**Hand-over after the visit: robot arm for friction stir welding**

The customer is a specialist in heavy robots and sells through dealers, who build the cells. Their buyers weld aluminium battery trays. They want a six-axis robot arm on its own riser, with a friction stir welding head, at 300 a year.

**Work**
- The flange carries 500 kg, with the wrist out to 2.5 m from the main axis. The load's centre may lie 250 mm in front of the flange and 250 mm off its axis, because dealers also fit other heads.
- Seams lie on a table 0.8 m high, up to 2.2 m from the main axis. The upright tool presses with 8 kN and meets 2 kN sideways.
- The spindle gives 30 N m up to 2,500 rpm.
- Some cells have a station straight behind the robot, which must be reached turning either way. A swing of 120° between tables takes 4 s at most.
- Position repeats within ±0.1 mm, and weld force stays within 5 %.

**Fits**
- Tool flange to ISO 9409-1, pitch circle 200.
- Pins have 20 mm shanks with a side flat, to ISO 5414. The first comes with the machine.
- 400 V three-phase from a separate cabinet, plus cooling water and compressed air.
- The foot stays within 1.5 m square. The crane lifts 3.5 t, for everything together.

**Conditions**
- Dust and splashes, IP54. No axis may sag when power fails.
- A dealer's fitter changes pins at the cell, and finds an axis's zero again after a motor change, with hand tools and a service probe.

**Money and shop**
The aim is a works cost of €85,000 for arm, riser and head, without cabinet. The maker has machining, turning, grinding, sheet metal, welding and painting. Outside he buys castings, forgings, mouldings, rubber, extrusions, gears, springs, hydraulics, electronics and heat treatment.

**Design reasoning**

## What loads each axis

Two cases rule.

**Carrying.** With the arm stretched, 500 kg and the links put about 25 kN m on A2 and 10 kN m on A3 (estimates from link masses). At the wrist, 500 × 9.81 × √(0.54² + 0.25²) = 2.9 kN m. A6 sees 500 × 9.81 × 0.25 = 1.2 kN m.

**Welding at 2.2 m.** The A2 axis stands 0.5 m out and 1.445 m up. The weld gives 8 × 1.7 + 2 × 0.645 = 14.9 kN m. The pin's tip is 0.893 m from the wrist centre, so A4 and A5 see 2 × 0.893 = 1.8 kN m.

## Layout: slow, strong and balanced

| Choice | Taken | Rejected, and why |
|---|---|---|
| Main gearing | 397 : 1 | 200 : 1 is twice as fast, but gives 48 × 200 × 0.85 = 8.2 kN m, under the 14.9 needed |
| A2's weight | nitrogen cylinder | no balance: 25 kN m against 16.2 rated; coil spring: 76 kN rising by only 20 over 236 mm means about 900 mm of preload travel |
| Wrist motors | behind the elbow | in the wrist, three of 21 kg add 0.63 kN m to A3; behind, they counterweigh the forearm |
| Forearm | aluminium | the same casting in iron weighs 2.6 times as much |
| Process hose | outside the arm | a 70 mm hose cannot pass an A4 centre filled by three shafts |

Links of 1,300 and √(1,025² + 55²) = 1,026 mm, with the 500 mm offset, reach 2,826 mm to the wrist centre. A 400 mm riser puts the shoulder about 250 mm below the wrist's height when welding.

## Torque needed and given

Rated torque is motor torque × ratio × 0.85, capped by the reducer's life.

| Axis | Needs, kN m | Rated, kN m | Limited by |
|---|---|---|---|
| A1 | 2 × 2.2 = 4.4 | 16.2 | motor |
| A2 | 14.9 welding; carrying, 25 − 16 = 9 stretched and about 13 (estimate) with the link arm 20° back and the forearm level, where the cylinder pulls forward too | 16.2 | motor |
| A3 | about 10 carrying; 8 × 0.78 + 2 × 1.56 = 9.4 welding | 11.7 | reducer |
| A4 | 2.9 plus the wrist's own weight | 3.45 | motor |
| A5 | 2.9 plus the wrist's own weight | 3.64 | motor |
| A6 | 1.2 | 1.8 | reducer |

A2's welding figure assumes that counterbalance and dead weight cancel at that reach. By estimate each is about 10 kN m.

All reducers are cycloidal units with their own main bearings. Every axis motor has a spring-applied brake. At 3,000 rpm, A1 turns at 3,000 × 6 / 397 = 45°/s.

## The counterbalance

Oil round a 40 mm rod in an 80 mm bore acts on 3,770 mm². Nitrogen at about 200 to 255 bar then gives 76 to 96 kN, which takes about 16 kN m off A2 with the link arm level. The barrel is welded to its foot through the wall: 96,000 / (π × (50² − 41²)) = 37 N/mm², a tenth of yield. The head's fillet weld isn't sized yet: oil behind the barrel's end raises its load to 25.5 × π × (50² − 20²) = 168,000 N, and its throat must be worked out for fatigue. Spherical bearings in both eyes take up misalignment.

## Turning past the full circle

Reaching straight behind from both sides takes a full 360° of travel, which a fixed stop cannot allow. A lug under the column therefore tips a lever on the base's neck from one buffer to the other, and stops A1 at 186° either way. Cables follow in a chain looped round the neck. A sheet shelf carries part of its upper run.

## Three drives through one forearm

Two tubes and a shaft run inside each other on the A4 line. Toothed belts bring in A4 and A6; the A5 motor sits in line. Mitre gears and two belts carry A5 and A6 across the wrist.

The aluminium grows more than the steel: 1,010 × 11.5 × 10⁻⁶ × 50 K = 0.6 mm. The shafts are therefore located at the wrist only. The A4 tube's rear bearing slides against a wave washer, and the A5 motor drives through a bellows coupling.

Nine M16 screws hold the wrist: 9 × 100 kN × 0.15 × 0.084 m = 11.3 kN m of friction, above A4's 9.25 peak.

## The welding head

A force sensor sits between flange and spindle, so the controller can correct the force as the arm bends. The spindle has a built-in 12 kW, 40 N m motor in a water jacket, and three matched angular-contact bearings at the nose. Sealing air leaves at the nose. The holder is screwed on from the front. One M16 screw holds the pin on a flat 11 mm long, as ISO 5414 has it; two M10 screws would need 33 mm, and standard pins would not fit. The screw's point is 10 mm across, so it enters the flat. The pin is 420 steel tempered at 500 °C to 50 HRC.

## Materials and processes at 300 a year

The cost aim favours castings over large weldments, bought drive units, and shafting that arrives ground.

| Pieces | Material | Process | What it asks |
|---|---|---|---|
| Base, column, link arm, wrist body, swing housing | ductile iron | sand casting, machining | draft, cores, 3 mm of stock |
| Forearm, wrist cover, motor guard | aluminium A356 | sand casting, machining | the same |
| Riser | S355 | cut, rolled, welded | top faced after welding |
| Drum; panel, connector box, chain shelf, lids | S355; DC01 | laser; then rolled, bent or left flat | open corners |
| Harness and arm boxes | PC-ABS | injection moulding | 1° draft, 4 mm walls, one slide |
| Long shafts | hardened shaft steel | sawn from ground stock | one diameter throughout |
| Short shafts, tool flange, spindle shaft | 42CrMo4 | turned; bearing seats ground | all diameters on one axis |
| Pulleys, sleeves, adapters of the head | C45 | turned | round shapes |
| Motor adapters, motor plate, A4 housing | 6061 | turned or cut, bored | pilots |
| Cylinder | S355 | turned, welded | weld bevels |
| Spindle housing, water jacket | stainless 304 | turned | O-ring grooves in the jacket |

Bought: motors, reducers, mitre gears, belts, bearings, seals, accumulators, force sensor, chain and hose clamps.

## Cables, water and air

Motor, process and data lines plug into a box behind the drum. The motor trunk is 42 mm and the process trunk 24 mm. Water and air enter through four separate unions, and their tubes pass no electrical box. A 54 mm conduit feeds the forearm through the link arm. A retractor pays out 450 mm of process hose.

## Assembly and service

1. Anchor the riser; bolt on the base; fit the A1 reducer, stop, chain and drum.
2. Lower the column; fit its motor; hang the link arm with its reducer; pin the counterbalance in place.
3. Hang the bench-built forearm. Fit shafts and wrist, then belts, while its back is open; then the motors.
4. Fit swing housing, pivot cartridge, wrist belts and cover; charge the counterbalance.
5. Connect the cables, fill the gear rooms, set the zeros, fit the head and hoses.

A cartridge on each axis guides the service probe into a notch on the neighbouring link. Forearm belts are tightened by jack screws under the arm box.

## Check against the brief

- **500 kg at 2.5 m:** met on calculated motor and reducer torque, but for A4 and A5: they have 0.5 and 0.7 kN m left for the wrist's own weight, which must still be summed. The tilting loads on the reducers' main bearings, and the torque through all belts and mitre gears, must be confirmed with their suppliers.
- **8 kN and 2 kN at 2.2 m:** met for the other axis drives by calculation, but not shown for A2, which needs 14.9 of 16.2 kN m if dead weight and counterbalance cancel. Both must be worked out there from the final masses, and the gas charge lowered if the counterbalance leads by over 1.3 kN m; the life of the spindle's bearings under both forces is still to be confirmed. Heavy welding at full stretch would exceed A2's rating.
- **Spindle:** met, 40 N m; 30 N m at 2,500 rpm takes 7.9 of 12 kW.
- **Behind, either way:** met, ±185° where ±180° is needed.
- **120° in 4 s:** met, 2.7 s plus ramps. The 1.3 s left for them lets 16.2 kN m turn 27 t m²; 500 kg at 3.04 m has 4.6.
- **±0.1 mm, 5 % force, IP54, holding without power:** to be tested.
- **Flange:** met, 11 M12 and a 12 mm pin on the 200 circle. **Pin shank:** met, 20 mm with an 11 mm side flat for one M16 screw.
- **Foot:** met, 1,280 of 1,500 mm across. **Mass:** met, about 2,900 of 3,500 kg.
- **Supplies:** met, 400 V, water and air.
- **Fitter's work:** provided for; times to be tested.
- **€85,000:** not costed, and every piece must be priced before release. Castings, ready-ground shafting and folded sheet serve it.

Weak spots still open:
- With the tool square to the forearm, the hose keeps A6 above −29°. A round pin can weld without turning A6. The customer must say whether other heads need more; then the hose needs another route.
- The pin's life at welding heat is unproven, and needs weld trials.
- A hit on the A1 stop at full drive torque would crush its buffer, and the stop behind it is the miss told below.
- The wall of the A2 motor's pocket thins to about 9 mm at the column's front. It must be thickened, or its stress at A2's peak torque worked out.

One need is missed, and must be met before release: the A1 stop has to halt the loaded arm from full speed with only its buffer lost, or the arm can run on toward people. The 500 kg alone, 2.5 + 0.54 = 3.04 m out and turning at 0.785 rad/s, carry 500 × (3.04 × 0.785)² / 2 = 1.4 kJ. The arm adds its own, and at its peak of 36.75 kN m the drive pushes on with 36.75 / 0.314 = 117 kN at the lug. Buffer, lever, pivot screw, lug and the base's ribs have to be worked out together for all of this. The model doesn't have such a stop yet.

design.py (build123d, millimetres) builds the pieces and their assembly, and ends with product, the parts list, where each made piece names the folder of its shop programs. Its other words: bodies: what moves as one, the first standing still; joins: how the copies of a body hold; joints: a tree, each at 0 in the pose drawn; stops: copies that meet at the end of a range; loops: pins that close a linkage; couples: gears, screws, belts and cables; followers: pushed along until they touch; cables: drawn only; order: each copy with the way it comes from, and how far; show: about six seconds of the product at work; stands: false if it is held, hung or bolted down; mounted: what a wall, door or bench holds; pushed: stays until it is moved on; slings: cloth or cord fast to two bodies; yearly: how many are made in a year; spec: the ratings, loads, sizes and flows of such a product; drives: what moves each axis; tools: tool points with their payload. Part 1 of 6:

FILE: design.py
"""Six-axis 500 kg arm with a friction stir welding head, on its riser."""
import functools
import math
from contextlib import contextmanager
from typing import NamedTuple

from build123d import *


X, Y, Z = Vector(1, 0, 0), Vector(0, 1, 0), Vector(0, 0, 1)
HOME, FLIP = Location(), Rot(180, 0, 0)
LOW = (Align.CENTER, Align.CENTER, Align.MIN)
CUT = Mode.SUBTRACT


def facing(way, at=(0, 0, 0), side=None):
    """A frame at a point, with its z along way and its x along side."""
    return Location(Plane(at, x_dir=side or (Y if abs(way.X) > 0.9 else X), z_dir=way))


def polar(radius, angle):
    return radius * math.cos(math.radians(angle)), radius * math.sin(math.radians(angle))


class Ring(NamedTuple):
    """A circle of screws: thread, number, pitch circle, first angle, and the places left out."""
    m: float
    count: int
    circle: float
    first: float = 0
    without: tuple = ()

    def on(self, frame=HOME, z=0):
        return [frame * Pos(*polar(self.circle / 2, self.first + 360 * k / self.count), z) for k in range(self.count) if k not in self.without]


class Reducer(NamedTuple):
    """Catalogue sizes of a cycloidal reducer, and its torque at a mean 15 rpm. Its output face is z = 0 and its body lies toward -z."""
    name: str
    flange: float
    body: float
    tail: float
    output: float
    length: float
    front: float
    back: float
    case_ring: Ring
    output_ring: Ring
    dowel: Ring
    recess: float
    bore: float
    crank_circle: float
    pinion: float
    pins: int
    torque: float

    def ratio(self):
        """The spur stage from the pinion to the cranks, then the discs on the ring pins."""
        return round(1 + (self.crank_circle - self.pinion) / self.pinion * self.pins, 2)


class Motor(NamedTuple):
    """Catalogue sizes of a servo motor of 3000 rpm, and its torque at standstill. Its flange face is z = 0 and its shaft points to +z."""
    name: str
    square: float
    length: float
    flange: float
    pilot: float
    ring: Ring
    shaft: float
    shaft_length: float
    kg: float
    kw: float
    torque: float
    peak: float
    plug: float


class Mitre(NamedTuple):
    """A bevel gear of 45 degrees, with the apex of its cone at the origin."""
    module: float
    teeth: int
    face: float
    hub: float
    back: float
    bore: float
    key: float
    screw: float


class Belt(NamedTuple):
    """A toothed belt: pitch length, centres, the teeth of its two pulleys, and how far from the first its idler stands."""
    length: float
    centres: float
    first: int
    second: int
    idler: float


class Pulley(NamedTuple):
    """A toothed pulley: its hub, the bearing of the shaft inside it, and how tight it is shrunk on its own shaft."""
    teeth: int
    hub: float
    inside: str
    grip: float


class Drilling(NamedTuple):
    """Holes of one size. Each place lies where the tool enters, with -z into the metal; a spot face has its place on its floor."""
    kind: str
    places: list
    d: float
    depth: float
    through: bool = False
    pitch: float = 0
    beyond: float = 0


class Seat(NamedTuple):
    """A round face or bore that is milled from +z: its floor is z = 0, and metal stands up to height outside inner."""
    place: Location
    d: float
    inner: float
    height: float
    fits: bool = False


class Pad(NamedTuple):
    """A flat face that is milled from +z."""
    place: Location
    length: float
    width: float
    height: float


# ---- Axes and pose
RISER_HEIGHT = 400
A2_OUT, A2_UP, LINK_LENGTH, A4_DROP, ARM_LENGTH, FLANGE_OUT = 500, 1045, 1300, 55, 1025, 290
LEAN = 20
BASE = Pos(0, 0, RISER_HEIGHT)
LINK = BASE * Pos(0, -A2_OUT, A2_UP) * Rot(-LEAN, 0, 0)
ARM = LINK * Pos(0, 0, LINK_LENGTH) * Rot(LEAN, 0, 0)
WRIST = ARM * Pos(0, -ARM_LENGTH, -A4_DROP)
TOOL = WRIST * facing(-Z, (0, 0, -FLANGE_OUT))

# ---- Fastenings
PITCH = {3: 0.5, 4: 0.7, 5: 0.8, 6: 1, 8: 1.25, 10: 1.5, 12: 1.75, 16: 2, 20: 2.5, 24: 3}
CORE = {3: 2.5, 4: 3.3, 5: 4.2, 6: 5, 8: 6.8, 10: 8.5, 12: 10.2, 16: 14, 20: 17.5, 24: 21}
CLEAR = {3: 3.4, 4: 4.5, 5: 5.5, 6: 6.6, 8: 9, 10: 11, 12: 13.5, 16: 17.5, 24: 26}
HEAD = {3: 5.5, 4: 7, 5: 8.5, 6: 10, 8: 13, 10: 16, 12: 18, 16: 24, 24: 36}
SOCKET = {3: 2.5, 4: 3, 5: 4, 6: 5, 8: 6, 10: 8, 12: 10, 16: 14, 24: 19}
FINE = 1.5  # pitch of glands, plugs and fittings
PLAY, SHRUNK = 0.06, 0.08  # off a spigot that slips in; onto one that takes a heated ring
SNUG = 0.012  # off the seat of a bearing's outer ring: N7, and twice as much, P7, where that ring turns
K5 = 0.01  # onto a shaft that takes a bearing's inner ring
STOCK = 3  # on the faces of castings that are machined
EDGE_BREAK = 0.8  # on the edges of cut plates that lie open to the hand
KEY_WIDTH, KEY_LENGTH, KEY_SUNK, KEY_PROUD, KEYWAY_OUT = 6, 20, 3.5, 2.5, 2.8  # DIN 6885 A 6 x 6 x 20, on the thin-walled tubes too
DOWEL, DOWEL_LENGTH = 12, 24
# Beside a pilot or a round dowel the second locator is a diamond pin: its lands set the angle, and leave the distance between the two free
DIAMOND_HEAD, DIAMOND_LAND, DIAMOND_RELIEF, DIAMOND_PLAY = 10, 3.5, 30, 0.012
DIAMOND_SHANKS = {"Diamond pin": 12, "Long diamond pin": 24}

# ---- Reducers, motors, bearings and seals
MAIN = Reducer("Main reducer", 560, 470, 452, 400, 200, 50, 80, Ring(16, 24, 515, 7.5), Ring(16, 16, 330, 11.25), Ring(DOWEL, 1, 330), 0, 64, 210, 30, 66, 14700)
ELBOW = Reducer("A3 reducer", 420, 360, 360, 320, 150, 42, 67, Ring(12, 24, 392), Ring(12, 24, 290, 7.5), Ring(DOWEL, 1, 250), 0, 50, 168, 24, 66, 9000)
ROLL = Reducer("A4 reducer", 296, 236, 236, 200, 125, 50, 72, Ring(10, 20, 270, 9), Ring(16, 12, 168, 0, (5, 6, 7)), Ring(DOWEL, 1, 168, 180), 130, 44, 140, 48, 70, 3700)
BEND = Reducer("A5 reducer", 296, 236, 236, 200, 110, 50, 72, Ring(10, 20, 270, 9), Ring(10, 20, 172, 0, (0,)), Ring(DOWEL, 1, 172), 130, 44, 110, 26, 66, 3700)
TWIST = Reducer("A6 reducer", 246, 200, 200, 170, 112, 22, 48, Ring(8, 24, 226, 7.5), Ring(10, 16, 146, 0, (0,)), Ring(DOWEL, 1, 146), 110, 36, 96, 28, 58, 1800)
FACE_RINGS, GROOVE = {MAIN: 160, ROLL: 140}, 2.4  # bores of the O-rings on the two open carriers; depth of the groove for a cord of 3
NOSE_BACK, GEAR_ROOM, GEAR_WIDTH, PILOT_LENGTH, OUTPUT_THREAD = 6, 20, 18, 22, 27
PILOT_PLAY = 0.04  # off the pilots of reducers, motors and motor adapters: h6 in H7
BIG = Motor("Main motor", 192, 390, 18, 180, Ring(12, 4, 215, 45), 38, 80, 42, 8.2, 48, 150, 40)
SMALL = Motor("Wrist motor", 155, 300, 15, 130, Ring(10, 4, 165, 45), 32, 58, 21, 3.1, 20, 61, 23)
SOCKET_OUT, SOCKET_APART, SOCKET_BACK, PLUG_LENGTH = 24, 35, 85, 50
BEARINGS = {"6204": (20, 47, 14), "3207": (35, 72, 27), "3307": (35, 80, 34.9), "6007": (35, 62, 14), "6910": (50, 72, 12), "61818": (90, 115, 13), "7012": (60, 95, 18)}
SEALS = {35: (52, 7), 40: (62, 8), 50: (68, 8), 55: (70, 7), 60: (85, 8), 90: (110, 8)}
WEB, ADAPTER_HEIGHT, ADAPTER_D, ADAPTER_PILOT = 45, 50, 262, 120  # between a main reducer and its motor
ADAPTER_RING = Ring(12, 4, 215)

# ---- Riser
RISER_D, RISER_WALL, RISER_TOP_D, RISER_TOP, RISER_FOOT_D, RISER_FOOT = 1130, 15, 1110, 40 - STOCK, 1280, 20  # the top is faced after welding
RISER_ANCHORS = Ring(24, 12, 1210, 15)

# ---- Base, drum and connector box
SKIRT_R, SKIRT_TOP, FOOT_R, FOOT_WIDTH, FOOT_HEIGHT, FOOT_NICHE = 520, 135, 528, 330, 35, 456
BOLT_OUT, BOLT_APART, LOCATOR = 488, 110, 20
LOCATOR_SUNK, LOCATOR_HEAD, LOCATOR_LAND, LOCATOR_PLAY = 20, 30, 3, 0.08  # the base's second locator is a diamond pin too
FORK_X, FORK_Z, FORK_WIDTH, FORK_HEIGHT = 292, 80, 185, 62  # tunnels for a fork lift
A1_FACE = 575
A1_AT = Pos(0, 0, A1_FACE)
DRUM_R, DRUM_SHEET, DRUM_LOW, DRUM_HIGH, DRUM_OPEN, PANEL_SPAN = 448, 2, 138, 574, 56, 72
DRUM_SCREW_Z, DRUM_SCREWS = 150, (-70, -20, 35, 145, 200, 250)
SLIT_Z, SLIT_LENGTH, SLIT_WIDTH, SLITS = 556, 48, 3, range(-210, 31, 30)
BOX_WIDTH, BOX_LOW, BOX_HIGH, BOX_FACE, BOX_DEPTH, BOX_SOLE, BOX_SHEET = 330, 255, 435, 512, 95, 170, 3
BOX_SCREWS = [Pos(x, 365, BOX_LOW) for x in (-110, 0, 110)]
BOX_SOCKETS = [facing(Y, (x, BOX_FACE, (BOX_LOW + BOX_HIGH) / 2)) for x in (-95, 0, 95)]  # motors, process, data
HAN_HOLE, HAN_SCREWS = (36, 108), [Pos(x, y, 0) for x in (-16, 16) for y in (-65, 65)]  # Han 24B panel cut-out
# The trailing stop of A1 is a lever on the neck. A lug under the column tips it over, and presses it on a buffer at 186 either way
TRAIL_ANGLE, TRAIL_R, TRAIL_Z, TRAIL_LENGTH, TRAIL_WIDTH, TRAIL_THICK, TRAIL_TILT, TRAIL_BUFFER = 300, 292, 310, 220, 50, 30, 25, 175
TRAIL_PIN, TRAIL_PIN_LENGTH, TRAIL_PIN_SUNK, A1_LUG_R, A1_LUG_WIDTH, A1_LUG_LOW = 25, 40, 8, 314, 54, 500
CHAIN_D, CHAIN_R, CHAIN_UP, CHAIN_LOW, CHAIN_PAD, CHAIN_FROM, CHAIN_TO = 81, 399, 58, 227, 200, 42, 46  # cable chain round the neck
CHAIN_SCREWS = [Pos(x, 0, 0) for x in (-28, 28)]
# A shelf carries the chain's upper run where the lower one has rolled away from under it, and its guides keep the chain off the neck
SHELF_Z, SHELF_SHEET, SHELF_R, SHELF_MIDDLE, SHELF_HALF, RAMP_LENGTH, RAMP_ANGLE = 469, 3, (356, 445), 100, 65, 35, 25
SHELF_GUIDES, SHELF_GUIDE_R, SHELF_TAB, SHELF_GUIDE_HEIGHT, SHELF_SCREW_R = range(-60, 61, 24), 346, 44, 56, 332
SHELF_AT, SHELF_SCREWS = Rot(0, 0, SHELF_MIDDLE) * Pos(0, 0, SHELF_Z), [Rot(0, 0, a) * Pos(SHELF_SCREW_R, 0, 0) for a in (-48, 0, 48)]
TRUNK_D, PROCESS_D, POWER_D, SIGNAL_D, DATA_D, TUBE_D = 42, 24, 14, 8, 10, 8  # the motor trunk is six power leads; the process trunk is one, with two signal leads
UNION_SPOTS, UNION_THREAD, UNION_INSIDE = [(angle, z) for angle in (67.5, 64) for z in (228, 200)], 14, 22  # water in and out, and air twice, beside the connector box

# ---- Column; rows are height, front, how far the front falls back at the outer side, back, outer side
DECK_R, DECK_LOW, DECK_TOP, WELL_R, MOTOR_POCKET_R, SWEEP_R = 465, 578, 597, 212, 230, 345
A2_FACE, CHEEK_FACE = -50, -46
A2_AT = facing(X, (A2_FACE, -A2_OUT, A2_UP), -Y)
CHEEK = [(590, -456, 160, 220, 342), (612, -430, 140, 200, 327), (650, -442, 125, 185, 326), (710, -516, 108, 155, 326), (780, -610, 80, 120, 322), (850, -694, 45, 70, 306),
         (920, -745, 15, 15, 272), (985, -768, 3, -35, 246), (1045, -775, 0, -80, 230), (1100, -769, 0, -125, 218), (1160, -750, 0, -180, 207), (1220, -712, 0, -255, 195),
         (1270, -658, 0, -335, 184), (1300, -603, 0, -397, 174), (1315, -552, 0, -448, 160), (1319, -523, 0, -477, 146)]
CHEEK_ROOM = [(600, -385, 110, 150, 296), (680, -432, 105, 130, 298), (780, -548, 72, 80, 292), (880, -620, 30, 10, 262)]
SADDLE = [(590, -452, -312, -300), (612, -425, -284, -290), (660, -425, -266, -285), (740, -450, -258, -290), (830, -450, -262, -290), (900, -420, -268, -280)]  # height, front, left, corner
TAIL_X, TAIL_THICK = -288, 48
TAIL = [(-230, 585, 10), (350, 585, 20), (455, 610, 50), (478, 720, 50), (470, 935, 70), (230, 955, 110), (-120, 1040, 50), (-230, 960, 30)]
PIVOT_Y, PIVOT_Z, PIVOT_BOSS, BALANCER_X = 405, 855, 168, -375
CABLE_WINDOW, CABLE_WINDOW_D, DECK_SLOT = (385, 678), 100, (0, 378, 230, 100)
WINDOW_WAYS = {"motors": (385, 662, TRUNK_D), "A1": (387, 704, POWER_D), "A2": (405, 698, POWER_D), "resolvers": (368, 698, DATA_D), "earth": (413, 680, 6)}  # y, z, cable
PROCESS_WINDOW, PROCESS_WINDOW_D = (252, 725), 64  # the process trunk and the four tubes pass the harness box by
PROCESS_WAYS = [(0, -9, PROCESS_D), (-16, 7, TUBE_D), (-6, 13, TUBE_D), (6, 13, TUBE_D), (16, 7, TUBE_D)]  # from its middle
STOP_LUGS = (149, -153)
CORE_HOLES = [(235, -205), (-150, -285)]
FEED_RIB_AT, FEED_RIB = (-10, -385), (110, 100, 330)  # inside the cheek's front corner; it feeds the web of A2 from the deck while the casting freezes

# ---- Link arm; rows are height, outer face, inner face, half width, and the half widths of the outer and inner faces
RIDGE, LINK_WALL, HUB_R, HUB_OUT = -345, 16, 285, -305
LINK_ROWS = [(-110, -460, -192, 250, 192, 215), (0, -480, -186, 250, 180, 215), (120, -496, -183, 240, 160, 204), (290, -515, -186, 212, 125, 172), (400, -523, -208, 191, 108, 148),
             (480, -527, -234, 181, 100, 136), (600, -529, -254, 173, 95, 128), (780, -520, -260, 170, 95, 126), (950, -502, -254, 176, 105, 134), (1080, -484, -241, 189, 136, 157),
             (1200, -468, -228, 200, 172, 180), (LINK_LENGTH, -455, -226, 202, 183, 186)]
HEAD_SLOPE, HEAD_POCKET_R, HEAD_WEB, A3_FACE = 17, 167, 35, -220
ARCH = [(-330, 80), (-180, 48), (-90, 46), (-25, 24), (40, -32), (92, -98)]
PIN_Y, PIN_Z, EAR_R, EAR_OUT = 172, -61, 88, -478
EYE_ROOM, FORK_GAP = 70, 78  # the rear bearing is clamped to the column between its spacers; at the rod eye, shims fill the rest of the cored fork
PIN_D, PIN_LENGTH, PIN_HEAD, PIN_HEAD_HEIGHT = 50, 168, 86, 10
PIN_CAP_D, PIN_SUNK, PIN_SCREW_SUNK = 110, 12, 8  # the head of the rod pin lies under a cap in the ear
A2_STOP, A3_STOP = (MAIN, 59, 33, -40, 44), (ELBOW, 37, 22, 26, 34)  # reducer, half angle, middle angle, rise, buffer
LARGE_BUFFER, SMALL_BUFFER, A3_LUG_FACE = 45, 36, -152
A2_CASE = facing(X, (A2_FACE, 0, 0), -Y) * Rot(0, 0, -A2_STOP[2])
A3_OUTPUT = facing(-X, (A3_FACE, 0, LINK_LENGTH), -Y)
LINK_CLAMPS = [facing(-X, (-497, -155, 190), Z), facing(-X, (-492, -115, 940), Z)]

# ---- Counterbalance, along its own z from the rear pivot
# Oil round the rod works against 5 l of nitrogen at 200 bar: 76 to 96 kN over a stroke of 236, which takes 16 kN m off A2 with the link arm level.
PIN_PLACE = (LINK * Pos(BALANCER_X, PIN_Y, PIN_Z)).position
PIVOT_PLACE = (BASE * Pos(BALANCER_X, PIVOT_Y, PIVOT_Z)).position
BALANCER, BALANCER_LENGTH = facing((PIN_PLACE - PIVOT_PLACE).normalized(), PIVOT_PLACE, X), (PIN_PLACE - PIVOT_PLACE).length
EYE_D, ROD_EYE_D, EYE_WIDTH, EYE_NECK, ROD_EYE_NECK = 174, 120, 60, 98, 90
EYE_BORE, SPHERE_D, INNER_WIDTH, OUTER_WIDTH = 75, 66, 35, 28  # spherical plain bearing GE50, ISO 12240-1
CIRCLIP, CIRCLIP_GROOVE_D, CIRCLIP_GROOVE = 2.5, 78, 2.65  # DIN 472
WELD_ROOT, WELD_ANGLE, NECK_BEVEL = 1, 30, 20
BARREL_D, BARREL_BORE, BARREL_END, CYLINDER_HEAD_D, CYLINDER_HEAD_END, PORT_Z = 100, 80, 480, 130, 545, 512
ROD_D, ROD_THREAD, ROD_LENGTH, ROD_END, PISTON_LENGTH = 40, 30, 408, 36, 40
GLAND_RING, GLAND_FLANGE = Ring(10, 6, 106), 16
ACCUMULATOR_OUT, ACCUMULATOR_D, ACCUMULATOR_LENGTH, MANIFOLD_D, MANIFOLD_FOOT, MANIFOLD_LENGTH = 140, 160, 275, 48, 59, 107

# ---- Forearm; rows are y, half width, bottom, top, corner
ARM_BACK, ARM_NOSE, ARM_WALL, BULKHEAD, MOTOR_PITCH, A3_MOTOR_X, ARM_SIDE = 360, -510, 16, 200, 160, 145, 116
ARM_ROWS = [(ARM_NOSE - STOCK, 150, -205, 95, 150), (-440, 150, -206, 97, 150), (-340, 147, -212, 108, 140), (-200, 140, -222, 138, 115), (-50, 130, -242, 172, 88), (100, 119, -268, 195, 62),
            (230, 110, -288, 206, 44), (ARM_BACK + STOCK, 106, -298, 212, 36)]
A3_CASE = facing(-X, (A3_FACE, 0, 0), -Y) * Rot(0, 0, A3_STOP[2])
A3_MOTOR = facing(-X, (A3_MOTOR_X, 0, 0), Y)
A3_SEAL_X = -66
MOTOR_PLATE, MOTOR_PLATE_WING = 20, 166
MOTOR_ZS = (-A4_DROP - MOTOR_PITCH, -A4_DROP, -A4_DROP + MOTOR_PITCH)  # A4, A5, A6
MOTOR_PLACES = [facing(-Y, (0, ARM_BACK + MOTOR_PLATE, z)) for z in MOTOR_ZS]
PLATE_SCREWS = [facing(Y, (x, ARM_BACK, z)) for x in (-92, 92) for z in (-258, -135, 25, 172)]
PLATE_DOWELS = [facing(Y, (x, ARM_BACK, z)) for x, z in ((-92, -196), (92, 98))]
GUARD_ROWS = [(ARM_BACK + MOTOR_PLATE + 1.5, -100, MOTOR_PLATE_WING, -312, 214, 40), (520, -102, 167, -318, 218, 52), (700, -106, 166, -314, 224, 64), (800, -104, 160, -304, 220, 68),
              (848, -94, 150, -272, 208, 70), (878, -76, 130, -184, 170, 70), (890, -40, 92, -100, 70, 60)]  # y, left, right, bottom, top, corner
GUARD_WALL, GUARD_OPEN_TO = 8, 690
GUARD_SCREWS = [facing(-Y, (152, ARM_BACK + MOTOR_PLATE, z)) for z in (-276, -135, 25, 178)]
ARM_BOX_Y, ARM_BOX_Z, ARM_BOX_DEPTH, ARM_BOX_WALL, CONDUIT_Z = (205, 325), (-272, 208), 84, 4, 168
ARM_BOX_SCREWS = [facing(X, (ARM_SIDE, 265, z)) for z in (-215, -135, 75, 175)]
HAND_HOLE = (100, 90)  # to the belts and the middle coupling, inside the rim of the arm box, which seals on the pad all round it
ARM_CABLE_X, ARM_TERMINAL_WIDTH = 137, 44
POST_AT, POST_HEIGHT, POST_FOOT, POST_FOOT_D, POST_RING, POST_DOWEL = Pos(0, -465, 100) * Rot(0, 0, -90), 92, 10, 76, Ring(8, 4, 58), Pos(14, 0, 0)
TOP_BOSS, SIDE_BOSSES = Pos(-75, 230, 262), [facing(-X, (-154, y, -A4_DROP)) for y in (-375, -440)]

# ---- Wrist, about its centre
A4_FACE, A5_FACE, A6_FACE, CROSS_Y, WRIST_BACK, WRIST_D = 345, 182, 254, 232, 327, 274
A4_AT, A5_AT, A6_AT = facing(-Y, (0, A4_FACE, 0)), facing(X, (A5_FACE, 0, 0)), facing(-Z, (0, 0, -A6_FACE))
WRIST_ROWS = [(15, -95, 221, 108, 26), (90, -100, 219, 108, 40), (170, -118, 204, 120, 75), (240, -132, 168, 131, 118), (295, -137, 139, 137, 137), (WRIST_BACK + STOCK, -137, 137, 137, 137)]  # y, left, right, half height, corner
WRIST_RING, THROAT_SEAT, FORK_IN, FORK_OUT, FORK_R, CAP_SEAT = Ring(8, 24, 254, 7.5), 277, -87, 225, 128, 207
COVER_X, COVER_OUT, COVER_R, COVER_BACK_R, COVER_BACK_Y, BELT_FLOOR, BELT_R, COVER_SEAT = -145, -205, 110, 100, 212, -98, 60, -168
COVER_SCREWS = [facing(-X, (COVER_X, y, side * z)) for side in (1, -1) for y, z in ((-85, 35), (-39, 83), (40, 90), (122, 86), (205, 82), (270, 58))]
COVER_PLUGS = [facing(-X, (-190, 0, side * 70)) for side in (1, -1)]
SWING_END = -84
SWING = [(74, SWING_END - STOCK), (80, -62), (104, -22), (130, 18), (145, 55), (148, 85)]  # radius, x
SWING_NECK = [(0, -78, 70, 60, 138, 30), (55, -82, 86, 70, 138, 55), (105, -88, 98, 94, 129, 84), (148, -108, 107, 114, 122, 106), (174, -121, 121, 122, 122, 121),
              (A6_FACE - TWIST.back + STOCK, -123, 123, 123, 123, 123)]  # distance toward the flange, left, right, half depth at the left and at the right, corner
A5_SWING, A5_BUFFER_AT, A5_BUFFER_D, A5_BUFFER = 121, 214, 30, 12  # the neck meets a buffer at this angle either way
SLEEVE_D, SLEEVE_FROM, SLEEVE_GROOVE, SLEEVE_SEAT, SLEEVE_FLANGE, SLEEVE_RING = 90, 60, 91, 106, 115, Ring(6, 4, 103, 45)
LARGE_MITRE, SMALL_MITRE = Mitre(3, 28, 16, 60, 77, 35, 66.5, 64), Mitre(2.5, 20, 10, 34, 40, 20, 29, 34)
INNER_PULLEY = LARGE_MITRE.back + BEARINGS["3307"][2]
HOLLOW_FROM, SHAFT_FROM, INNER_SEAL = 54.5, 17, (26, 4)  # a sealing ring in the gear end of each hollow shaft
PULLEY_LENGTH, PULLEY_KEY, PULLEY_SHAFT, TEETH_FROM = 38, 11.5, 23.5, 12
PULLEYS = {20: Pulley(32, 40, "", 0.02), 35: Pulley(32, 55, "6204", 0.03), 50: Pulley(48, 68, "6007", 0.04)}  # by bore
FLANGE_SHEET, FLANGES = 2, {32: (43, Ring(4, 4, 58, 45)), 48: (58, Ring(4, 6, 84, 30))}  # teeth: bore and screws of the loose flange, which also holds the bearing in
NOSE_RING_BORE, NOSE_CORD, NOSE_GROOVE = 43, 1.5, (2, 1.15)  # the O-ring that shuts a pulley's keyway off from the gear room; width and depth of its groove
BELT_PITCH, PITCH_LINE, GAP_DEPTH, GAP_R, GAP_FLANK, GAP_TIP = 8, 0.686, 3.6, 2.63, 7, 0.85  # H8M, ISO 13050
BELT_WIDTH, BELT_THICK, BELT_FROM = 20, 2.6, 15
WRIST_BELT = Belt(744, CROSS_Y, 32, 32, CROSS_Y / 2)
ARM_BELTS = {"A4": Belt(672, MOTOR_PITCH, 32, 48, 68), "A6": Belt(600, MOTOR_PITCH, 32, 32, 92)}
IDLER_D, IDLER_HUB, IDLER_THROW, IDLER_SEAT = 56, 30, 4, 27  # turning its eccentric hub takes up 8 mm of belt
SLIDE_BACK, SLIDE_PINS, SLIDE_PIN_LENGTH, JACK_LENGTH = 35, (-20, 20), 38, 60  # a tensioner of the forearm slides back 6, which leaves its belt 7 of slack
COUPLING_LENGTH, COUPLING_D, COUPLING_KEY, COUPLING_STEP, COUPLING_SCREW_OUT = 92, 64, 22, 42, 23
# The warm forearm grows more than the steel shafts in it, so they are located at the wrist only. The A4 tube's rear bearing slides in a G7 seat,
# where a wave washer draws the shafts onto their front bearings, and the A5 motor drives through a bellows
SLIDING, WAVE_ROOM, WAVE_BORE, WAVE_D, WAVE_SHEET, WAVES, WAVE_NIP = 0.02, 3, 61, 71, 0.8, 4, 0.2
COUPLING_HUB, COUPLING_FOLDS, COUPLING_FOLD_R, COUPLING_WALL = 34, 4, (23, 31), 0.8
ADAPTER_BACK = ARM_LENGTH + ARM_NOSE
A4_GEAR_FROM = A4_FACE + ROLL.length - GEAR_WIDTH
A4_GEAR_LENGTH, A4_GEAR_LIP, A4_GEAR_HUB, A4_GEAR_KEY = 57, 24, 66, 45

# ---- Mastering: each cartridge guides the pin of the service probe into a notch of the next link, with the link arm upright, the forearm level and the tool down
NOTCH_D, A2_GAUGE_R, A3_GAUGE_R, A5_GAUGE_R, HOLDER_WIDTH, HOLDER_THICK = 5, 299, 275, 70, 20, 10  # notches and holders
A4_HOLDER_SCREWS, A6_HOLDER_SCREWS = (93, 117), (65, 83)  # from the cartridge

# ---- Welding head, along the tool from the flange face
TOOL_RING, TOOL_DOWEL, TOOL_PILOT, TOOL_D = Ring(12, 12, 200, 0, (0,)), Ring(DOWEL, 1, 200), 125, 250  # ISO 9409-1-200
SENSOR_D, SENSOR_FROM, SENSOR_TO, SENSOR_HUB, SENSOR_PILOT, SENSOR_RING, HUB_RING = 283, 25, 89, 170, 160, Ring(10, 8, 256, 22.5), Ring(10, 8, 130)
COLLAR_D, HOUSING_FROM, COLLAR_TO, HOUSING_D, HOUSING_BORE, HOUSING_TO, HOUSING_SEAT, HOUSING_RING = 272, 118, 147, 230, 190, 413, 194, Ring(10, 10, 256, 18)
NOSE_RING, CAP_RING, FRONT_TO, STACK_FROM, SPACER = Ring(8, 8, 211, 22.5), Ring(6, 6, 114), 425, 344, 10
JACKET_FROM, JACKET_TO, STATOR_D, ROTOR_D, ROTOR_BORE, CORE_FROM, CORE_TO = 210, 345, 160, 100, 55, 228, 318
SPINDLE_NOSE, NOSE_D, HOLDER_PILOT, HOLDER_PILOT_LENGTH, HOLDER_FLANGE = 440, 84, 40, 25, 11  # the holder is screwed on from the front
HOLDER_RING, DRIVE_PINS = Ring(6, 8, 64, 0, (0, 4)), Ring(8, 2, 64)
HOLDER_END, SHANK_D, SHANK_FROM, TOOL_TIP, LOCK_ANGLE = 551, 20, 503, 603, 65
LOCK_M, LOCK_LENGTH, LOCK_POINT, LOCK_OUT, LOCK_Z, FLAT_LENGTH = 16, 16, 10, 27, SHANK_FROM + 25, 11  # one clamping screw on a short flat, to ISO 5414
STACK_TO = STACK_FROM + 3 * BEARINGS["7012"][2] + SPACER
SERVICE_GLAND = facing(X, (HOUSING_D / 2, 0, 190))
AIR_PORTS = [Rot(0, 0, a) * facing(X, (COLLAR_D / 2, 0, 138)) for a in (0, 36)]
WATER_ANGLES, WATER_ZS, WATER_LEAD, WATER_WIDTH, WATER_DEPTH = (-95, -70), (322, 232), 10, 6, 5  # a spiral leads the water from one port to the other
WATER_PORTS = [Rot(0, 0, a) * facing(X, (HOUSING_D / 2, 0, z)) for a, z in zip(WATER_ANGLES, WATER_ZS)]
BRACKET_SHEET, BRACKET_REACH, BRACKET_WIDTH, BRACKET_HEIGHT, BRACKET_CLAMP = 8, 235, 84, 95, 62
BRACKET_SCREWS = [Pos(*polar(133, a), 0) for a in (-12, 0, 12)]

# ---- Hoses, boxes and board
HOSE_D, CONDUIT_D, CLAMP_D, CLAMP_OUT, GUIDE_D, GUIDE_OUT = 70, 54, 140, 81, 96, 56
RETRACTOR_LENGTH, RETRACTOR_TRAVEL = 600, 450
TAIL_GUIDE = Pos(0, 300, POST_AT.position.Z + POST_HEIGHT + CLAMP_OUT - GUIDE_OUT) * Rot(0, 0, -90)  # takes the side pull of the loop off the retractor
DECK_BRACKET_SHEET, DECK_CLAMP, DECK_GUIDE = 10, (-590, -200), (-420, -75)
DECK_BRACKET_SCREWS = [Pos(-335, -200, DECK_TOP), Pos(-385, -200, DECK_TOP)]
HARNESS_BOX = [(292, 612), (440, 603), (482, 668), (458, 755), (345, 755), (292, 722)]
HARNESS_X, HARNESS_DEPTH, HARNESS_WALL, LID_SHEET = -292, 245, 4, 2
LIMITER_D = 10  # steel sleeves in the moulded boxes take the pull of their screws
HARNESS_SCREWS = [facing(-X, (HARNESS_X, y, z)) for y, z in ((318, 640), (322, 708), (440, 728), (437, 632))]
DRAFT, EAR_D, EAR_PILOT, FLOOR_ROUND, SPOUT_ROOT = 1, 10, 3.1, 6, 2  # of the moulded boxes, whose floors meet their walls in a round that keeps the thickness
HARNESS_GATE, GATE_POCKET_D, GATE_POCKET = facing(-X, (HARNESS_X, 318, 675)), 12, 1.5  # what is left of the box's sprue lies in a pocket of the column
CONDUIT_SPOUT, TERMINAL_WIDTH, TERMINAL_HEIGHT = (-405, 655), 60, 190
RDC_AT, RDC_SIZE, RDC_WALL, RDC_FLOOR = Pos(200, 304, DECK_TOP), (160, 116, 50), 8, 5
BOARD_SIZE, BOARD_THICK, BOARD_UP, BOARD_HOLES = (130, 90), 1.6, 13, [(x, y) for x in (-60, 60) for y in (-40, 40)]
RDC_LID_SCREWS = [(x, y) for x in (-76, 76) for y in (-46, 46)]
RDC_GLAND_Z = 30
RDC_GLANDS = [facing(-X, (-RDC_SIZE[0] / 2, y, RDC_GLAND_Z), Z) for y in (-39, -13, 13, 39)]  # A2, A1, arm, cabinet
RDC_FEET = [Pos(x, 0, 0) for x in (-40, 40)]


# ---- Ways of drawing
def broken(points):
    """An outline in which each corner with a third number has a chamfer of that size."""
    out = []
    for k, (a, b, *size) in enumerate(points):
        for other in (points[k - 1], points[(k + 1) % len(points)]) if size else ():
            share = size[0] / math.dist((a, b), other[:2])
            out.append((a + (other[0] - a) * share, b + (other[1] - b) * share))
        if not size:
            out.append((a, b))
    return out


def outline(points, plane=Plane.XY):
    with BuildSketch() as sketch:
        Polygon(*broken(points), align=None)
    face = sketch.sketch.face()
    return plane * (face if face.normal_at().Z > 0 else -face)


def half_section(points):
    """The half section (radius, z) of a turned piece."""
    return outline(points, Plane.XZ)


def band(inner, outer, low, high, edge=None):
    """Half section of a plain ring, from its diameters."""
    edge = (edge,) if edge else ()
    return [(inner / 2, low, *(edge if inner else ())), (outer / 2, low, *edge), (outer / 2, high, *edge), (inner / 2, high, *(edge if inner else ()))]


def round_body(points, at=HOME):
    return at * Solid.revolve(half_section(points), 360, Axis.Z)


def blended(corners):
    """A closed wire round corners (point, cut back before it, cut back after it), each blended by a curve."""
    ends = []
    for k, (point, before, after) in enumerate(corners):
        sides = (Vector(corners[k - 1][0]) - Vector(point), Vector(corners[(k + 1) % len(corners)][0]) - Vector(point))
        ends.append([Vector(point), *(side * min(back / side.length, 0.495) for side, back in zip(sides, (before, after)))])
    edges = []
    for (point, before, after), (onward, back, _) in zip(ends, ends[1:] + ends[:1]):
        edges += [Edge.make_bezier(point + before, point + before * 0.44, point + after * 0.44, point + after), Edge.make_line(point + after, onward + back)]
    return Wire(edges)


def eased(rows, count):
    """Rows at even steps, on curves through the given ones that never overshoot them."""
    steps = [math.hypot(b[0] - a[0], max(abs(v - u) for u, v in zip(a[1:], b[1:]))) for a, b in zip(rows, rows[1:])]
    rates = [[(v - u) / h for u, v in zip(a, b)] for a, b, h in zip(rows, rows[1:], steps)]
    slopes = [rates[0], *([2 * p * q / (p + q) if p * q > 0 else 0 for p, q in zip(a, b)] for a, b in zip(rates, rates[1:])), rates[-1]]
    out = []
    for i in range(count):
        s, k = i * sum(steps) / (count - 1), 0
        while k < len(steps) - 1 and s > steps[k]:
            s, k = s - steps[k], k + 1
        t, h = s / steps[k], steps[k]
        out.append([(1 + 2 * t) * (1 - t) ** 2 * a + t * (1 - t) ** 2 * h * p + t * t * (3 - 2 * t) * b + t * t * (t - 1) * h * q for a, b, p, q in zip(rows[k], rows[k + 1], slopes[k], slopes[k + 1])])
    return out


def lofted(section, rows, count=14):
    return Solid.make_loft([section(*row) for row in eased(rows, count)])


def oblong(y, left, right, bottom, top, corner):
    """A section across y with round corners."""
    return blended([((x, y, z), corner, corner) for x, z in ((left, bottom), (right, bottom), (right, top), (left, top))])


def block(at, length, width, height, corner, draft=0.0):
    """A block with round corners that stands on at and narrows by its draft."""
    slope = height * math.tan(math.radians(draft))
    wires = [blended([((i * (length / 2 - less), j * (width / 2 - less), z), corner - less, corner - less) for i, j in ((-1, -1), (1, -1), (1, 1), (-1, 1))]) for z, less in ((0, 0), (height, slope))]
    return at * Solid.make_loft(wires, ruled=True)


def tapped(places, m, depth, through=False, pitch=0):
    return Drilling("tap", places, m, depth, through, pitch or PITCH[m])


def drilled(places, d, depth, through=True):
    return Drilling("drill", places, d, depth, through)


def reamed(places, d, depth, through=False, beyond=2):
    """beyond: how far the drill goes past the reamer."""
    return Drilling("ream", places, d, depth, through, 0, beyond)


def spot_faced(places, d, height):
    return Drilling("spot face", places, d, height)


def notch(place):
    """The vee that the mastering probe finds."""
    return drilled([place], NOTCH_D, 0.3, False)


def gauge_holes(place, depth):
    """The thread of a gauge cartridge, and the way of the probe behind it."""
    return [drilled([place], CORE[10], depth), tapped([place], 10, 11)]


def plug_holes(places, depth):
    """The thread of an oil plug, and the way from it to the gear room."""
    return [drilled(places, 12, depth), tapped(places, 16, 15, pitch=FINE)]


def raised(places, height):
    return [place * Pos(0, 0, height) for place in places]


def flipped(places):
    return [place * FLIP for place in places]


def pilot_hole(hole):
    """Diameter and full depth of the drill that goes in first."""
    if hole.kind == "tap":
        return CORE[hole.d] if hole.pitch == PITCH.get(hole.d) else hole.d - hole.pitch, hole.depth + 2.5 * hole.pitch
    return (hole.d - 0.25, hole.depth + hole.beyond) if hole.kind == "ream" else (hole.d, hole.depth)


def drill(*holes):
    """Takes holes out of the piece that is being built."""
    tools = []
    for hole in holes:
        core, deep = pilot_hole(hole)
        if hole.kind == "spot face":
            shape = band(0, hole.d, 0, hole.depth)
        elif hole.through:
            shape = band(0, hole.d, -hole.depth, 0)
        else:
            step = [(hole.d / 2, -hole.depth), (core / 2, -hole.depth)] if core < hole.d else []
            shape = list(dict.fromkeys([(0, 0), (hole.d / 2, 0), *step, (core / 2, -deep), (0, -deep - core / 2 / math.tan(math.radians(59)))]))
        tool = round_body(shape)
        tools += [place * tool for place in hole.places]
    add(tools, mode=CUT)


def machine(*faces):
    """Takes seats and pads off the casting that is being built. A seat that fits has a lead-in."""
    for face in faces:
        if isinstance(face, Pad):
            add(face.place * Solid.make_box(face.length, face.width, face.height + 1, Plane((-face.length / 2, -face.width / 2, 0))), mode=CUT)
        else:
            r, top = face.d / 2, face.height
            wall = [(r, top - 0.8), (r + 0.8, top), (0, top)] if face.fits else [(r, top + 1), (0, top + 1)]
            add(round_body([(0, 0), (r, 0), *wall], face.place), mode=CUT)


def keyseats(d, places):
    """Keyseats on the +x side of a shaft along z."""
    with BuildSketch(Plane.YZ.offset(d / 2 - KEY_SUNK)) as sketch:
        with Locations(*[(0, z) for z in places]):
            SlotOverall(KEY_LENGTH, KEY_WIDTH, rotation=90)
    extrude(sketch.sketch, KEY_SUNK + 1, dir=X, mode=CUT)


def keyway(bore, low, high, width=KEY_WIDTH, out=KEYWAY_OUT):
    add(Solid.make_box(bore / 2 + out, width, high - low, Plane((0, -width / 2, low))), mode=CUT)


def set_screw_hole(hub, bore, z):
    return tapped([facing(X, (hub / 2, 0, z))], 5, (hub - bore) / 2, through=True)


def pitch_radius(teeth):
    return teeth * BELT_PITCH / math.tau


def belt_run(size, offset, out=0):
    """The belt's way round pulley, pulley and idler, out from its pitch line: for each its centre, its radius (negative on the belt's back), the angle where the belt comes, and the angle that it wraps (negative on the belt's back)."""
    wheels = [((0, 0), pitch_radius(size.first) + out), ((size.centres, 0), pitch_radius(size.second) + out), ((size.idler, offset), PITCH_LINE - BELT_THICK - IDLER_D / 2 + out)]
    normals = [math.degrees(math.atan2(b[1] - a[1], b[0] - a[0]) - math.acos((r - s) / math.dist(a, b))) for (a, r), (b, s) in zip(wheels, wheels[1:] + wheels[:1])]
    return [(Vector(centre), r, normals[k - 1], math.copysign((normals[k] - normals[k - 1]) * math.copysign(1, r) % 360, r)) for k, (centre, r) in enumerate(wheels)]


def belt_wire(size, offset, out=0):
    arcs = [[centre + Vector(polar(r, first + share * wrap)) for share in (0, 0.5, 1)] for centre, r, first, wrap in belt_run(size, offset, out)]
    return Wire([edge for arc, onward in zip(arcs, arcs[1:] + arcs[:1]) for edge in (Edge.make_three_point_arc(*arc), Edge.make_line(arc[2], onward[0]))])


@functools.cache
def idler_offset(size):
    """How far beside the line of centres the idler stands when the belt is taut."""
    tight, slack = 5, 55
    while slack - tight > 0.01:
        middle = (tight + slack) / 2
        tight, slack = (middle, slack) if belt_wire(size, middle).length > size.length else (tight, middle)
    return round(tight, 1)


def idler_screw(size):
    """In the belt's frame. The hub is half way through its travel."""
    return Pos(size.idler - IDLER_THROW, idler_offset(size), 0)


# ---- Base
FEET = [Rot(0, 0, a) for a in (0, 90, 180, 270)]
BASE_BOLTS = [foot * Pos(BOLT_OUT, y, 0) for foot in FEET for y in (-BOLT_APART, BOLT_APART)]
LOCATORS = [foot * Pos(BOLT_OUT, 0, 0) for foot in FEET[::2]]
NECK_TOP = A1_FACE - MAIN.back
BASE_PLUG = Rot(0, 0, 215) * facing(X, (292, 0, 385))
BASE_EARTH = Pos(-60, 328, BOX_LOW) * Rot(0, 0, 180)
TRAIL_AT = Rot(0, 0, TRAIL_ANGLE) * facing(X, (TRAIL_R, 0, TRAIL_Z))
TRAIL_BUFFERS = [TRAIL_AT * Rot(0, 0, -side * TRAIL_TILT) * facing(X * -side, (side * (TRAIL_WIDTH / 2 + LARGE_BUFFER), TRAIL_BUFFER, 1 + TRAIL_THICK / 2)) for side in (-1, 1)]
A1_LUG = Rot(0, 0, TRAIL_ANGLE - 180) * Pos(A1_LUG_R, 0, 0)
A1_NOTCH = A1_LUG * Pos(0, 0, A1_LUG_LOW - 5)
CHAIN_FOOT = Rot(0, 0, CHAIN_FROM) * Pos(CHAIN_R, 0, CHAIN_PAD) * Rot(0, 0, -90)


def round_drum(angle, radius, z=DRUM_SCREW_Z):
    return Rot(0, 0, angle) * facing(X, (radius, 0, z))


BASE_SOLES = [Pad(foot * facing(-Z, (BOLT_OUT - 5, 0, 0), Y), FOOT_WIDTH + 30, 130, STOCK) for foot in FEET]
BASE_TOP = [Seat(Pos(0, 0, NECK_TOP), 600, MAIN.body - 8, STOCK), Seat(Pos(0, 0, NECK_TOP - PILOT_LENGTH - 4), MAIN.body, MAIN.body - 8, PILOT_LENGTH + 4, True)]
BASE_NECK_HOLES = [tapped(MAIN.case_ring.on(z=NECK_TOP), 16, 34)]
BASE_FOOT_HOLES = [drilled(flipped(BASE_BOLTS), CLEAR[24], FOOT_HEIGHT + 2), reamed(flipped(LOCATORS), LOCATOR, FOOT_HEIGHT + 2, True)]
BASE_SPOTS = spot_faced(raised(BASE_BOLTS, FOOT_HEIGHT - 1), 44, 4)
BASE_JIG_HOLES = [tapped([*BOX_SCREWS, BASE_EARTH, *(SHELF_AT * screw for screw in SHELF_SCREWS)], 8, 16), tapped([round_drum(a, DRUM_R) for a in DRUM_SCREWS], 6, 16, True), tapped([BASE_PLUG], 16, 46, True, FINE),
                  reamed([TRAIL_AT], TRAIL_PIN, TRAIL_PIN_SUNK, beyond=0), tapped([TRAIL_AT * Pos(0, 0, -TRAIL_PIN_SUNK)], 20, 36, True), tapped(TRAIL_BUFFERS, 10, 17),
                  tapped([CHAIN_FOOT * screw for screw in CHAIN_SCREWS], 8, 16), notch(A1_NOTCH)]


@functools.cache
def base_skin():
    with BuildPart() as ribs:  # they back the buffers of A1
        add([sector(278, 354, TRAIL_ANGLE + first, TRAIL_ANGLE + first + 22, TRAIL_Z + 104, TRAIL_Z + 162) for first in (-41, 19)])
        add([block(seat, 160, 150, 70, 4) for seat in TRAIL_BUFFERS], mode=CUT)
    with BuildPart() as skin:
        revolve(half_section([(0, 0), (SKIRT_R, 0), (SKIRT_R - 1, 22, 5), (459, SKIRT_TOP, 4), (DRUM_R - 0.1, SKIRT_TOP + 1), (DRUM_R - 0.7, 162), (436, 162), (434, 142, 4), (292, 268, 14),
                              (284, NECK_TOP + STOCK), (0, NECK_TOP + STOCK)]))
        add([block(foot * Pos(FOOT_NICHE + 60, 0, FOOT_HEIGHT + 110) * FLIP, 124, 290, 110, 30, 1.5) for foot in FEET], mode=CUT)
        add([block(foot * Pos(FOOT_R - 45, 0, -STOCK), 92, FOOT_WIDTH, FOOT_HEIGHT + STOCK + 0.5, 16, 2) for foot in FEET])
        add(block(Pos(0, 352, 170), 290, 84, BOX_LOW - 170, 16, 2))  # plinth of the connector box
        add(block(Pos(0, 372, 140), 298, 50, 40, 16, 2))
        add(round_body([(0, 0), (15, 0), (18, -12), (0, -12)], BASE_PLUG))
        add([ribs.part, round_body([(0, 0), (26, 0), (30, -10), (0, -10)], TRAIL_AT), block(CHAIN_FOOT * Pos(0, 0, -60), 88, 56, 60, 10, 2)])
        add([block(A1_NOTCH * Pos(0, 0, -45), 24, 30, 45, 6, 2), block(A1_NOTCH * Pos(-17, 0, -47), 48, 26, 32, 6, 2)])
        add([block(SHELF_AT * screw * Pos(-20, 0, -30), 76, SHELF_TAB, 30, 10, 2) for screw in SHELF_SCREWS])
    return skin.part

@functools.cache
def base_rooms():
    """The hollow underside with the fork tunnels, and the oil room of the reducer."""
    with BuildPart() as under:
        revolve(half_section([(0, -10), (440, -10), (441, 22, 4), (492, 26, 6), (446, 114, 6), (424, 120, 10), (268, 258, 14), (264, 346, 12), (0, 346)]))
        add([block(foot * Pos(BOLT_OUT + 12, 0, -20), 140, FOOT_WIDTH + 6, 170, 20) for foot in FEET], mode=CUT)
        add([block(facing(Y, (x, -560, FORK_Z)), FORK_WIDTH, FORK_HEIGHT, 1120, 16) for x in (-FORK_X, FORK_X)])
        add(round_body([(0, -43), (24, -43), (32, -10), (0, -10)], TRAIL_AT), mode=CUT)
    oil = round_body([(0, 364), (252, 364, 12), (252, 425, 8), (MAIN.body / 2 - 4, 445, 5), (MAIN.body / 2 - 4, NECK_TOP + 10), (0, NECK_TOP + 10)])
    return under.part, oil


def make_base():
    with BuildPart() as base:
        add(base_skin())
        add(list(base_rooms()), mode=CUT)
        machine(*BASE_SOLES, *BASE_TOP)
        drill(*BASE_NECK_HOLES, *BASE_FOOT_HOLES, BASE_SPOTS, *BASE_JIG_HOLES)
    return base.part


TRAIL_BORE = drilled([Pos(0, 0, TRAIL_THICK)], TRAIL_PIN, TRAIL_THICK)


def make_trailing_stop():
    with BuildPart() as lever:
        with BuildSketch():
            with Locations((0, TRAIL_LENGTH / 2)):
                SlotCenterToCenter(TRAIL_LENGTH, TRAIL_WIDTH, rotation=90)
        extrude(amount=TRAIL_THICK)
        drill(TRAIL_BORE)
    return lever.part


# ---- Column
PIVOT_FACE = facing(-X, (BALANCER_X + EYE_ROOM / 2, PIVOT_Y, PIVOT_Z))
PIVOT_DEPTH = PIN_LENGTH - EYE_ROOM + 1
COLUMN_EARTH = Pos(-140, 413, DECK_TOP) * Rot(0, 0, 180)
A1_GAUGE, A2_GAUGE = A1_LUG * Pos(0, 0, DECK_TOP), facing(X, (-22, -A2_OUT, A2_UP + A2_GAUGE_R))
A2_GAUGE_EAR = [(0, 15, 4), (-62, 15, 6), (-62, -17, 4), (-32, -17), (-21, -44), (0, -44)]  # from the cartridge's seat: along it, and up
CHAIN_HEAD = Rot(0, 0, CHAIN_TO) * Pos(CHAIN_R, 0, DECK_LOW) * Rot(0, 0, 90) * FLIP


def output_seats(frame):
    """Where the column takes a main reducer's carrier, and the pilot of the motor's adapter, which is bored in line with it."""
    return [Seat(frame * FLIP * Pos(0, 0, 4), MAIN.output + 36, ADAPTER_PILOT - 8, STOCK), Seat(frame * FLIP, MAIN.output, ADAPTER_PILOT - 8, 4, True),
            Seat(frame * FLIP * Pos(0, 0, -WEB - 1), ADAPTER_PILOT, ADAPTER_PILOT - 8, WEB + 1, True)]


def motor_seats(frame):
    """The face that the adapter stands on, and the mouth of its pilot."""
    return [Seat(frame * Pos(0, 0, WEB), 366, ADAPTER_PILOT - 8, STOCK), Seat(frame * Pos(0, 0, WEB - 2), ADAPTER_PILOT, ADAPTER_PILOT, 2, True)]


def output_holes(frame):
    return [drilled(flipped(MAIN.output_ring.on(frame)), CLEAR[16], WEB + STOCK), reamed(flipped(MAIN.dowel.on(frame)), DOWEL, 15)]


COLUMN_SIDE = [Seat(PIVOT_FACE, PIVOT_BOSS - 14, 0, STOCK), Pad(facing(-X, (HARNESS_X, 387, 680)), 200, 164, STOCK),
               Seat(PIVOT_FACE * Pos(0, 0, -PIVOT_DEPTH), PIN_D, 0, PIVOT_DEPTH, True)]  # the pin stays clear of the floor, so its head clamps the bearing
COLUMN_MOTOR_HOLES = [[tapped(ADAPTER_RING.on(frame, WEB), 12, 24)] for frame in (A1_AT, A2_AT)]
COLUMN_JIG_HOLES = [tapped([PIVOT_FACE * Pos(0, 0, -PIVOT_DEPTH)], 12, 34), tapped(HARNESS_SCREWS, 6, 14), drilled([HARNESS_GATE], GATE_POCKET_D, GATE_POCKET, False),
                    *gauge_holes(A2_GAUGE, 62), *gauge_holes(A1_GAUGE, DECK_TOP - A1_LUG_LOW),
                    tapped([*DECK_BRACKET_SCREWS, Pos(*DECK_GUIDE, DECK_TOP)], 10, DECK_TOP - DECK_LOW, True), tapped([RDC_AT * foot for foot in RDC_FEET], 6, DECK_TOP - DECK_LOW, True),
                    tapped([COLUMN_EARTH, *(CHAIN_HEAD * screw for screw in CHAIN_SCREWS)], 8, DECK_TOP - DECK_LOW, True)]


def cheek_section(z, front, skew, back, side, face=CHEEK_FACE):
    return blended([((face, front, z), 8, 8), ((side, front + skew, z), 34, 34), ((side, back, z), 200, 110), ((face, back, z), 8, 8)])


def saddle_section(z, front, left, corner, right=0, back=-40):
    return blended([((left, corner, z), 90, 110), ((right, front, z), 10, 10), ((right, back, z), 10, 10), ((left, back, z), 10, 10)])


def tail_section(x, less):
    middle = Vector(x, 150, 780)
    return blended([(Vector(x, y, z) + (middle - Vector(x, y, z)).normalized() * (less if z > DECK_TOP else 0), r, r) for y, z, r in TAIL])


def well(more=0):
    """Where the A1 motor stands. With more: its wall, and the whole web under it."""
    floor = A1_FACE - 20 if more else A1_FACE + WEB + STOCK
    return round_body([(0, floor), (WELL_R + more, floor, 10), (WELL_R + 22 + more, 1400), (0, 1400)])


def motor_pocket(more=0):
    return round_body([(0, WEB + STOCK - 2 * more), (MOTOR_POCKET_R + more, WEB + STOCK - 2 * more, 14), (MOTOR_POCKET_R + 12 + more, 450), (0, 450)], A2_AT)


def sweep(more=0):
    """The room of the link arm's hub and its stop."""
    return round_body([(0, -400), (SWEEP_R + more, -400), (SWEEP_R + more, 5 + more, 8), (0, 5 + more)], A2_AT)


@functools.cache
def column_casting():
    with BuildPart() as left:
        add(lofted(saddle_section, SADDLE, 10))
        add(Solid.make_loft([tail_section(x, less) for x, less in ((TAIL_X, 12), (TAIL_X + 4, 4), (TAIL_X + 13, 0), (TAIL_X + TAIL_THICK - 10, 0), (TAIL_X + TAIL_THICK, 9))], ruled=True))
        add(sweep(), mode=CUT)
    with BuildPart() as room:
        add(lofted(lambda *row: cheek_section(*row, face=CHEEK_FACE + 30), CHEEK_ROOM, 6))
        add(Solid.make_loft([saddle_section(z, front, -238, -262, 20, -74) for z, front in ((DECK_TOP + 5, -392), (868, -400))]))
        add(block(Pos(170, -198, 860), 142, 140, 150, 40, 8))
        for wall in (well(22), motor_pocket(22), sweep(20), block(Pos(*FEED_RIB_AT, DECK_LOW), *FEED_RIB, 30, 1)):
            add(wall, mode=CUT)
        add([round_body(band(0, 70, DECK_LOW - 10, DECK_TOP + 30), Pos(*at, 0)) for at in CORE_HOLES])
    with BuildPart() as column:
        add(lofted(cheek_section, CHEEK, 26))
        add(left.part)
        revolve(half_section([(0, A1_FACE - 4 - STOCK), (MAIN.output / 2 + 14, A1_FACE - 4 - STOCK), (MAIN.output / 2 + 24, DECK_LOW), (DECK_R, DECK_LOW, 4), (DECK_R - 1, DECK_TOP, 6),
                              (WELL_R + 60, DECK_TOP), (WELL_R + 16, A1_FACE + WEB + STOCK + 2), (0, A1_FACE + WEB + STOCK + 2)]))
        add(round_body([(0, -4 - STOCK), (MAIN.output / 2 + 14, -4 - STOCK), (MAIN.output / 2 + 17, 10), (0, 10)], A2_AT))
        add(round_body([(0, STOCK), (PIVOT_BOSS / 2 - 14, STOCK), (PIVOT_BOSS / 2, -50, 10), (PIVOT_BOSS / 2, -105, 12), (42, -150, 10), (0, -150)], PIVOT_FACE))
        add(block(facing(-X, (TAIL_X + 20, 383, 682)), 172, 140, 20 + TAIL_X - HARNESS_X + STOCK, 34, 3))
        add(Solid.extrude(outline(A2_GAUGE_EAR, Plane(A2_GAUGE.position + Y * 15, x_dir=X, z_dir=-Y)), Y * -30))
        add([block(A1_LUG * Pos(0, 0, DECK_LOW + 2) * FLIP, 54, A1_LUG_WIDTH, DECK_LOW + 2 - A1_LUG_LOW, 5), block(A1_LUG * Pos(-20, 0, DECK_LOW + 2) * FLIP, 106, 140, 12, 16, 10)])
        add([well(), motor_pocket()], mode=CUT)
        add([block(A2_AT * Rot(0, 0, -a) * Pos(318, 0, 42) * FLIP, 50, 72, 135, 14, 1.5) for a in STOP_LUGS])
        add([solid for solid in room.part.solids() if solid.volume > 1e5], mode=CUT)
        add([round_body(band(0, ADAPTER_PILOT - 8, -20, WEB + 10), frame) for frame in (A1_AT, A2_AT)], mode=CUT)
        add(round_body(band(0, PIN_D - 8, STOCK - PIVOT_DEPTH, 10), PIVOT_FACE), mode=CUT)
        add([round_body(band(0, d, -20, 90), facing(X, (TAIL_X, *at))) for d, at in ((CABLE_WINDOW_D, CABLE_WINDOW), (PROCESS_WINDOW_D, PROCESS_WINDOW))], mode=CUT)
        add(block(Pos(*DECK_SLOT[:2], DECK_LOW - 5), *DECK_SLOT[2:], 30, 40), mode=CUT)
        add(block(facing(Y, (124, -300, A2_UP + 22)), 78, 174, 190, 30), mode=CUT)  # way of the A2 motor's cables
    return column.part


def make_column():
    with BuildPart() as column:
        add(column_casting())
        machine(*output_seats(A1_AT), *output_seats(A2_AT), *motor_seats(A1_AT), *motor_seats(A2_AT), *COLUMN_SIDE)
        drill(*output_holes(A1_AT), *output_holes(A2_AT), *COLUMN_MOTOR_HOLES[0], *COLUMN_MOTOR_HOLES[1], *COLUMN_JIG_HOLES)
    return column.part


# ---- Link arm
HUB_FACE = A2_CASE * Pos(0, 0, -MAIN.back)
EAR_FACE = facing(-X, (EAR_OUT, PIN_Y, PIN_Z))
ROD_PIN_SEAT, ROD_PIN_LENGTH = EAR_FACE * Pos(0, 0, -PIN_SUNK), PIN_LENGTH - PIN_SUNK
HEAD_FLOOR = A3_OUTPUT * Pos(0, 0, HEAD_WEB)
LINK_PLUGS = [facing(-X, (HUB_OUT, y, z)) for y, z in ((-70, -185), (-195, -30))]
LINK_EARTH = facing(-X, (HUB_OUT, -40, -110), -Y)
LINK_INNER = [Seat(HUB_FACE, 2 * HUB_R + 10, MAIN.body - 8, STOCK), Seat(HUB_FACE * Pos(0, 0, -PILOT_LENGTH - 4), MAIN.body, MAIN.body - 8, PILOT_LENGTH + 4, True),
              Seat(A3_OUTPUT * FLIP * Pos(0, 0, 4), ELBOW.output + 40, ELBOW.output - 20, STOCK), Seat(A3_OUTPUT * FLIP, ELBOW.output, 210, 4, True)]
LINK_OUTER = [Seat(ROD_PIN_SEAT, PIN_CAP_D, 0, PIN_SUNK + STOCK, True), *(Seat(place, 76, 0, 14) for place in LINK_CLAMPS)]
LINK_SPOTS = [spot_faced(ELBOW.output_ring.on(HEAD_FLOOR), 22, 4), spot_faced(raised(LINK_PLUGS, -2), 26, 4)]
LINK_HOLES = [tapped(MAIN.case_ring.on(HUB_FACE), 16, 34), drilled(flipped(ELBOW.output_ring.on(A3_OUTPUT)), CLEAR[12], HEAD_WEB + 2), reamed(flipped(ELBOW.dowel.on(A3_OUTPUT)), DOWEL, 15, beyond=0),
              tapped([EAR_FACE * Pos(0, 0, -PIN_LENGTH)], 12, 36), tapped(LINK_CLAMPS, 10, 18), tapped(LINK_PLUGS, 16, 30, True, FINE), tapped([LINK_EARTH], 8, 12),
              notch(facing(X, (A3_LUG_FACE, 0, LINK_LENGTH - A3_GAUGE_R)))]
LINK_PIN_BORE = reamed([EAR_FACE], PIN_D, PIN_LENGTH + 1, beyond=0)


def link_half(z, outer, inner, half, outer_half, inner_half):
    """Corners of the section on the +y side: a flat inner face, a flank with draft, and a facet to the outer face."""
    shoulder = inner - (half - inner_half)
    return [((inner, inner_half, z), 14, 12), ((shoulder, half - (shoulder - RIDGE) * 0.04, z), 12, 14), ((RIDGE, half, z), 8, 22), ((outer, outer_half, z), 30, 24)]


def link_section(*row):
    corners = link_half(*row)
    return blended(corners + [((x, -y, z), after, before) for (x, y, z), before, after in corners[::-1]])


def fork_slot(more=0):
    """Where the rod eye swings."""
    corners = [(62 - more, -220), (62 - more, -50), (112 - more / 2, 14 + more), (350, 200 + 1.3 * more), (350, -220)]
    return Solid.extrude(outline(corners, Plane.YZ.offset(BALANCER_X - FORK_GAP / 2 - more)), X * (FORK_GAP + 2 * more))


def hub(more=0):
    return round_body([(0, HUB_OUT), (HUB_R + 2 + more, HUB_OUT, 12), (HUB_R - 2 + more, A2_FACE - MAIN.back + STOCK), (0, A2_FACE - MAIN.back + STOCK)], facing(X))
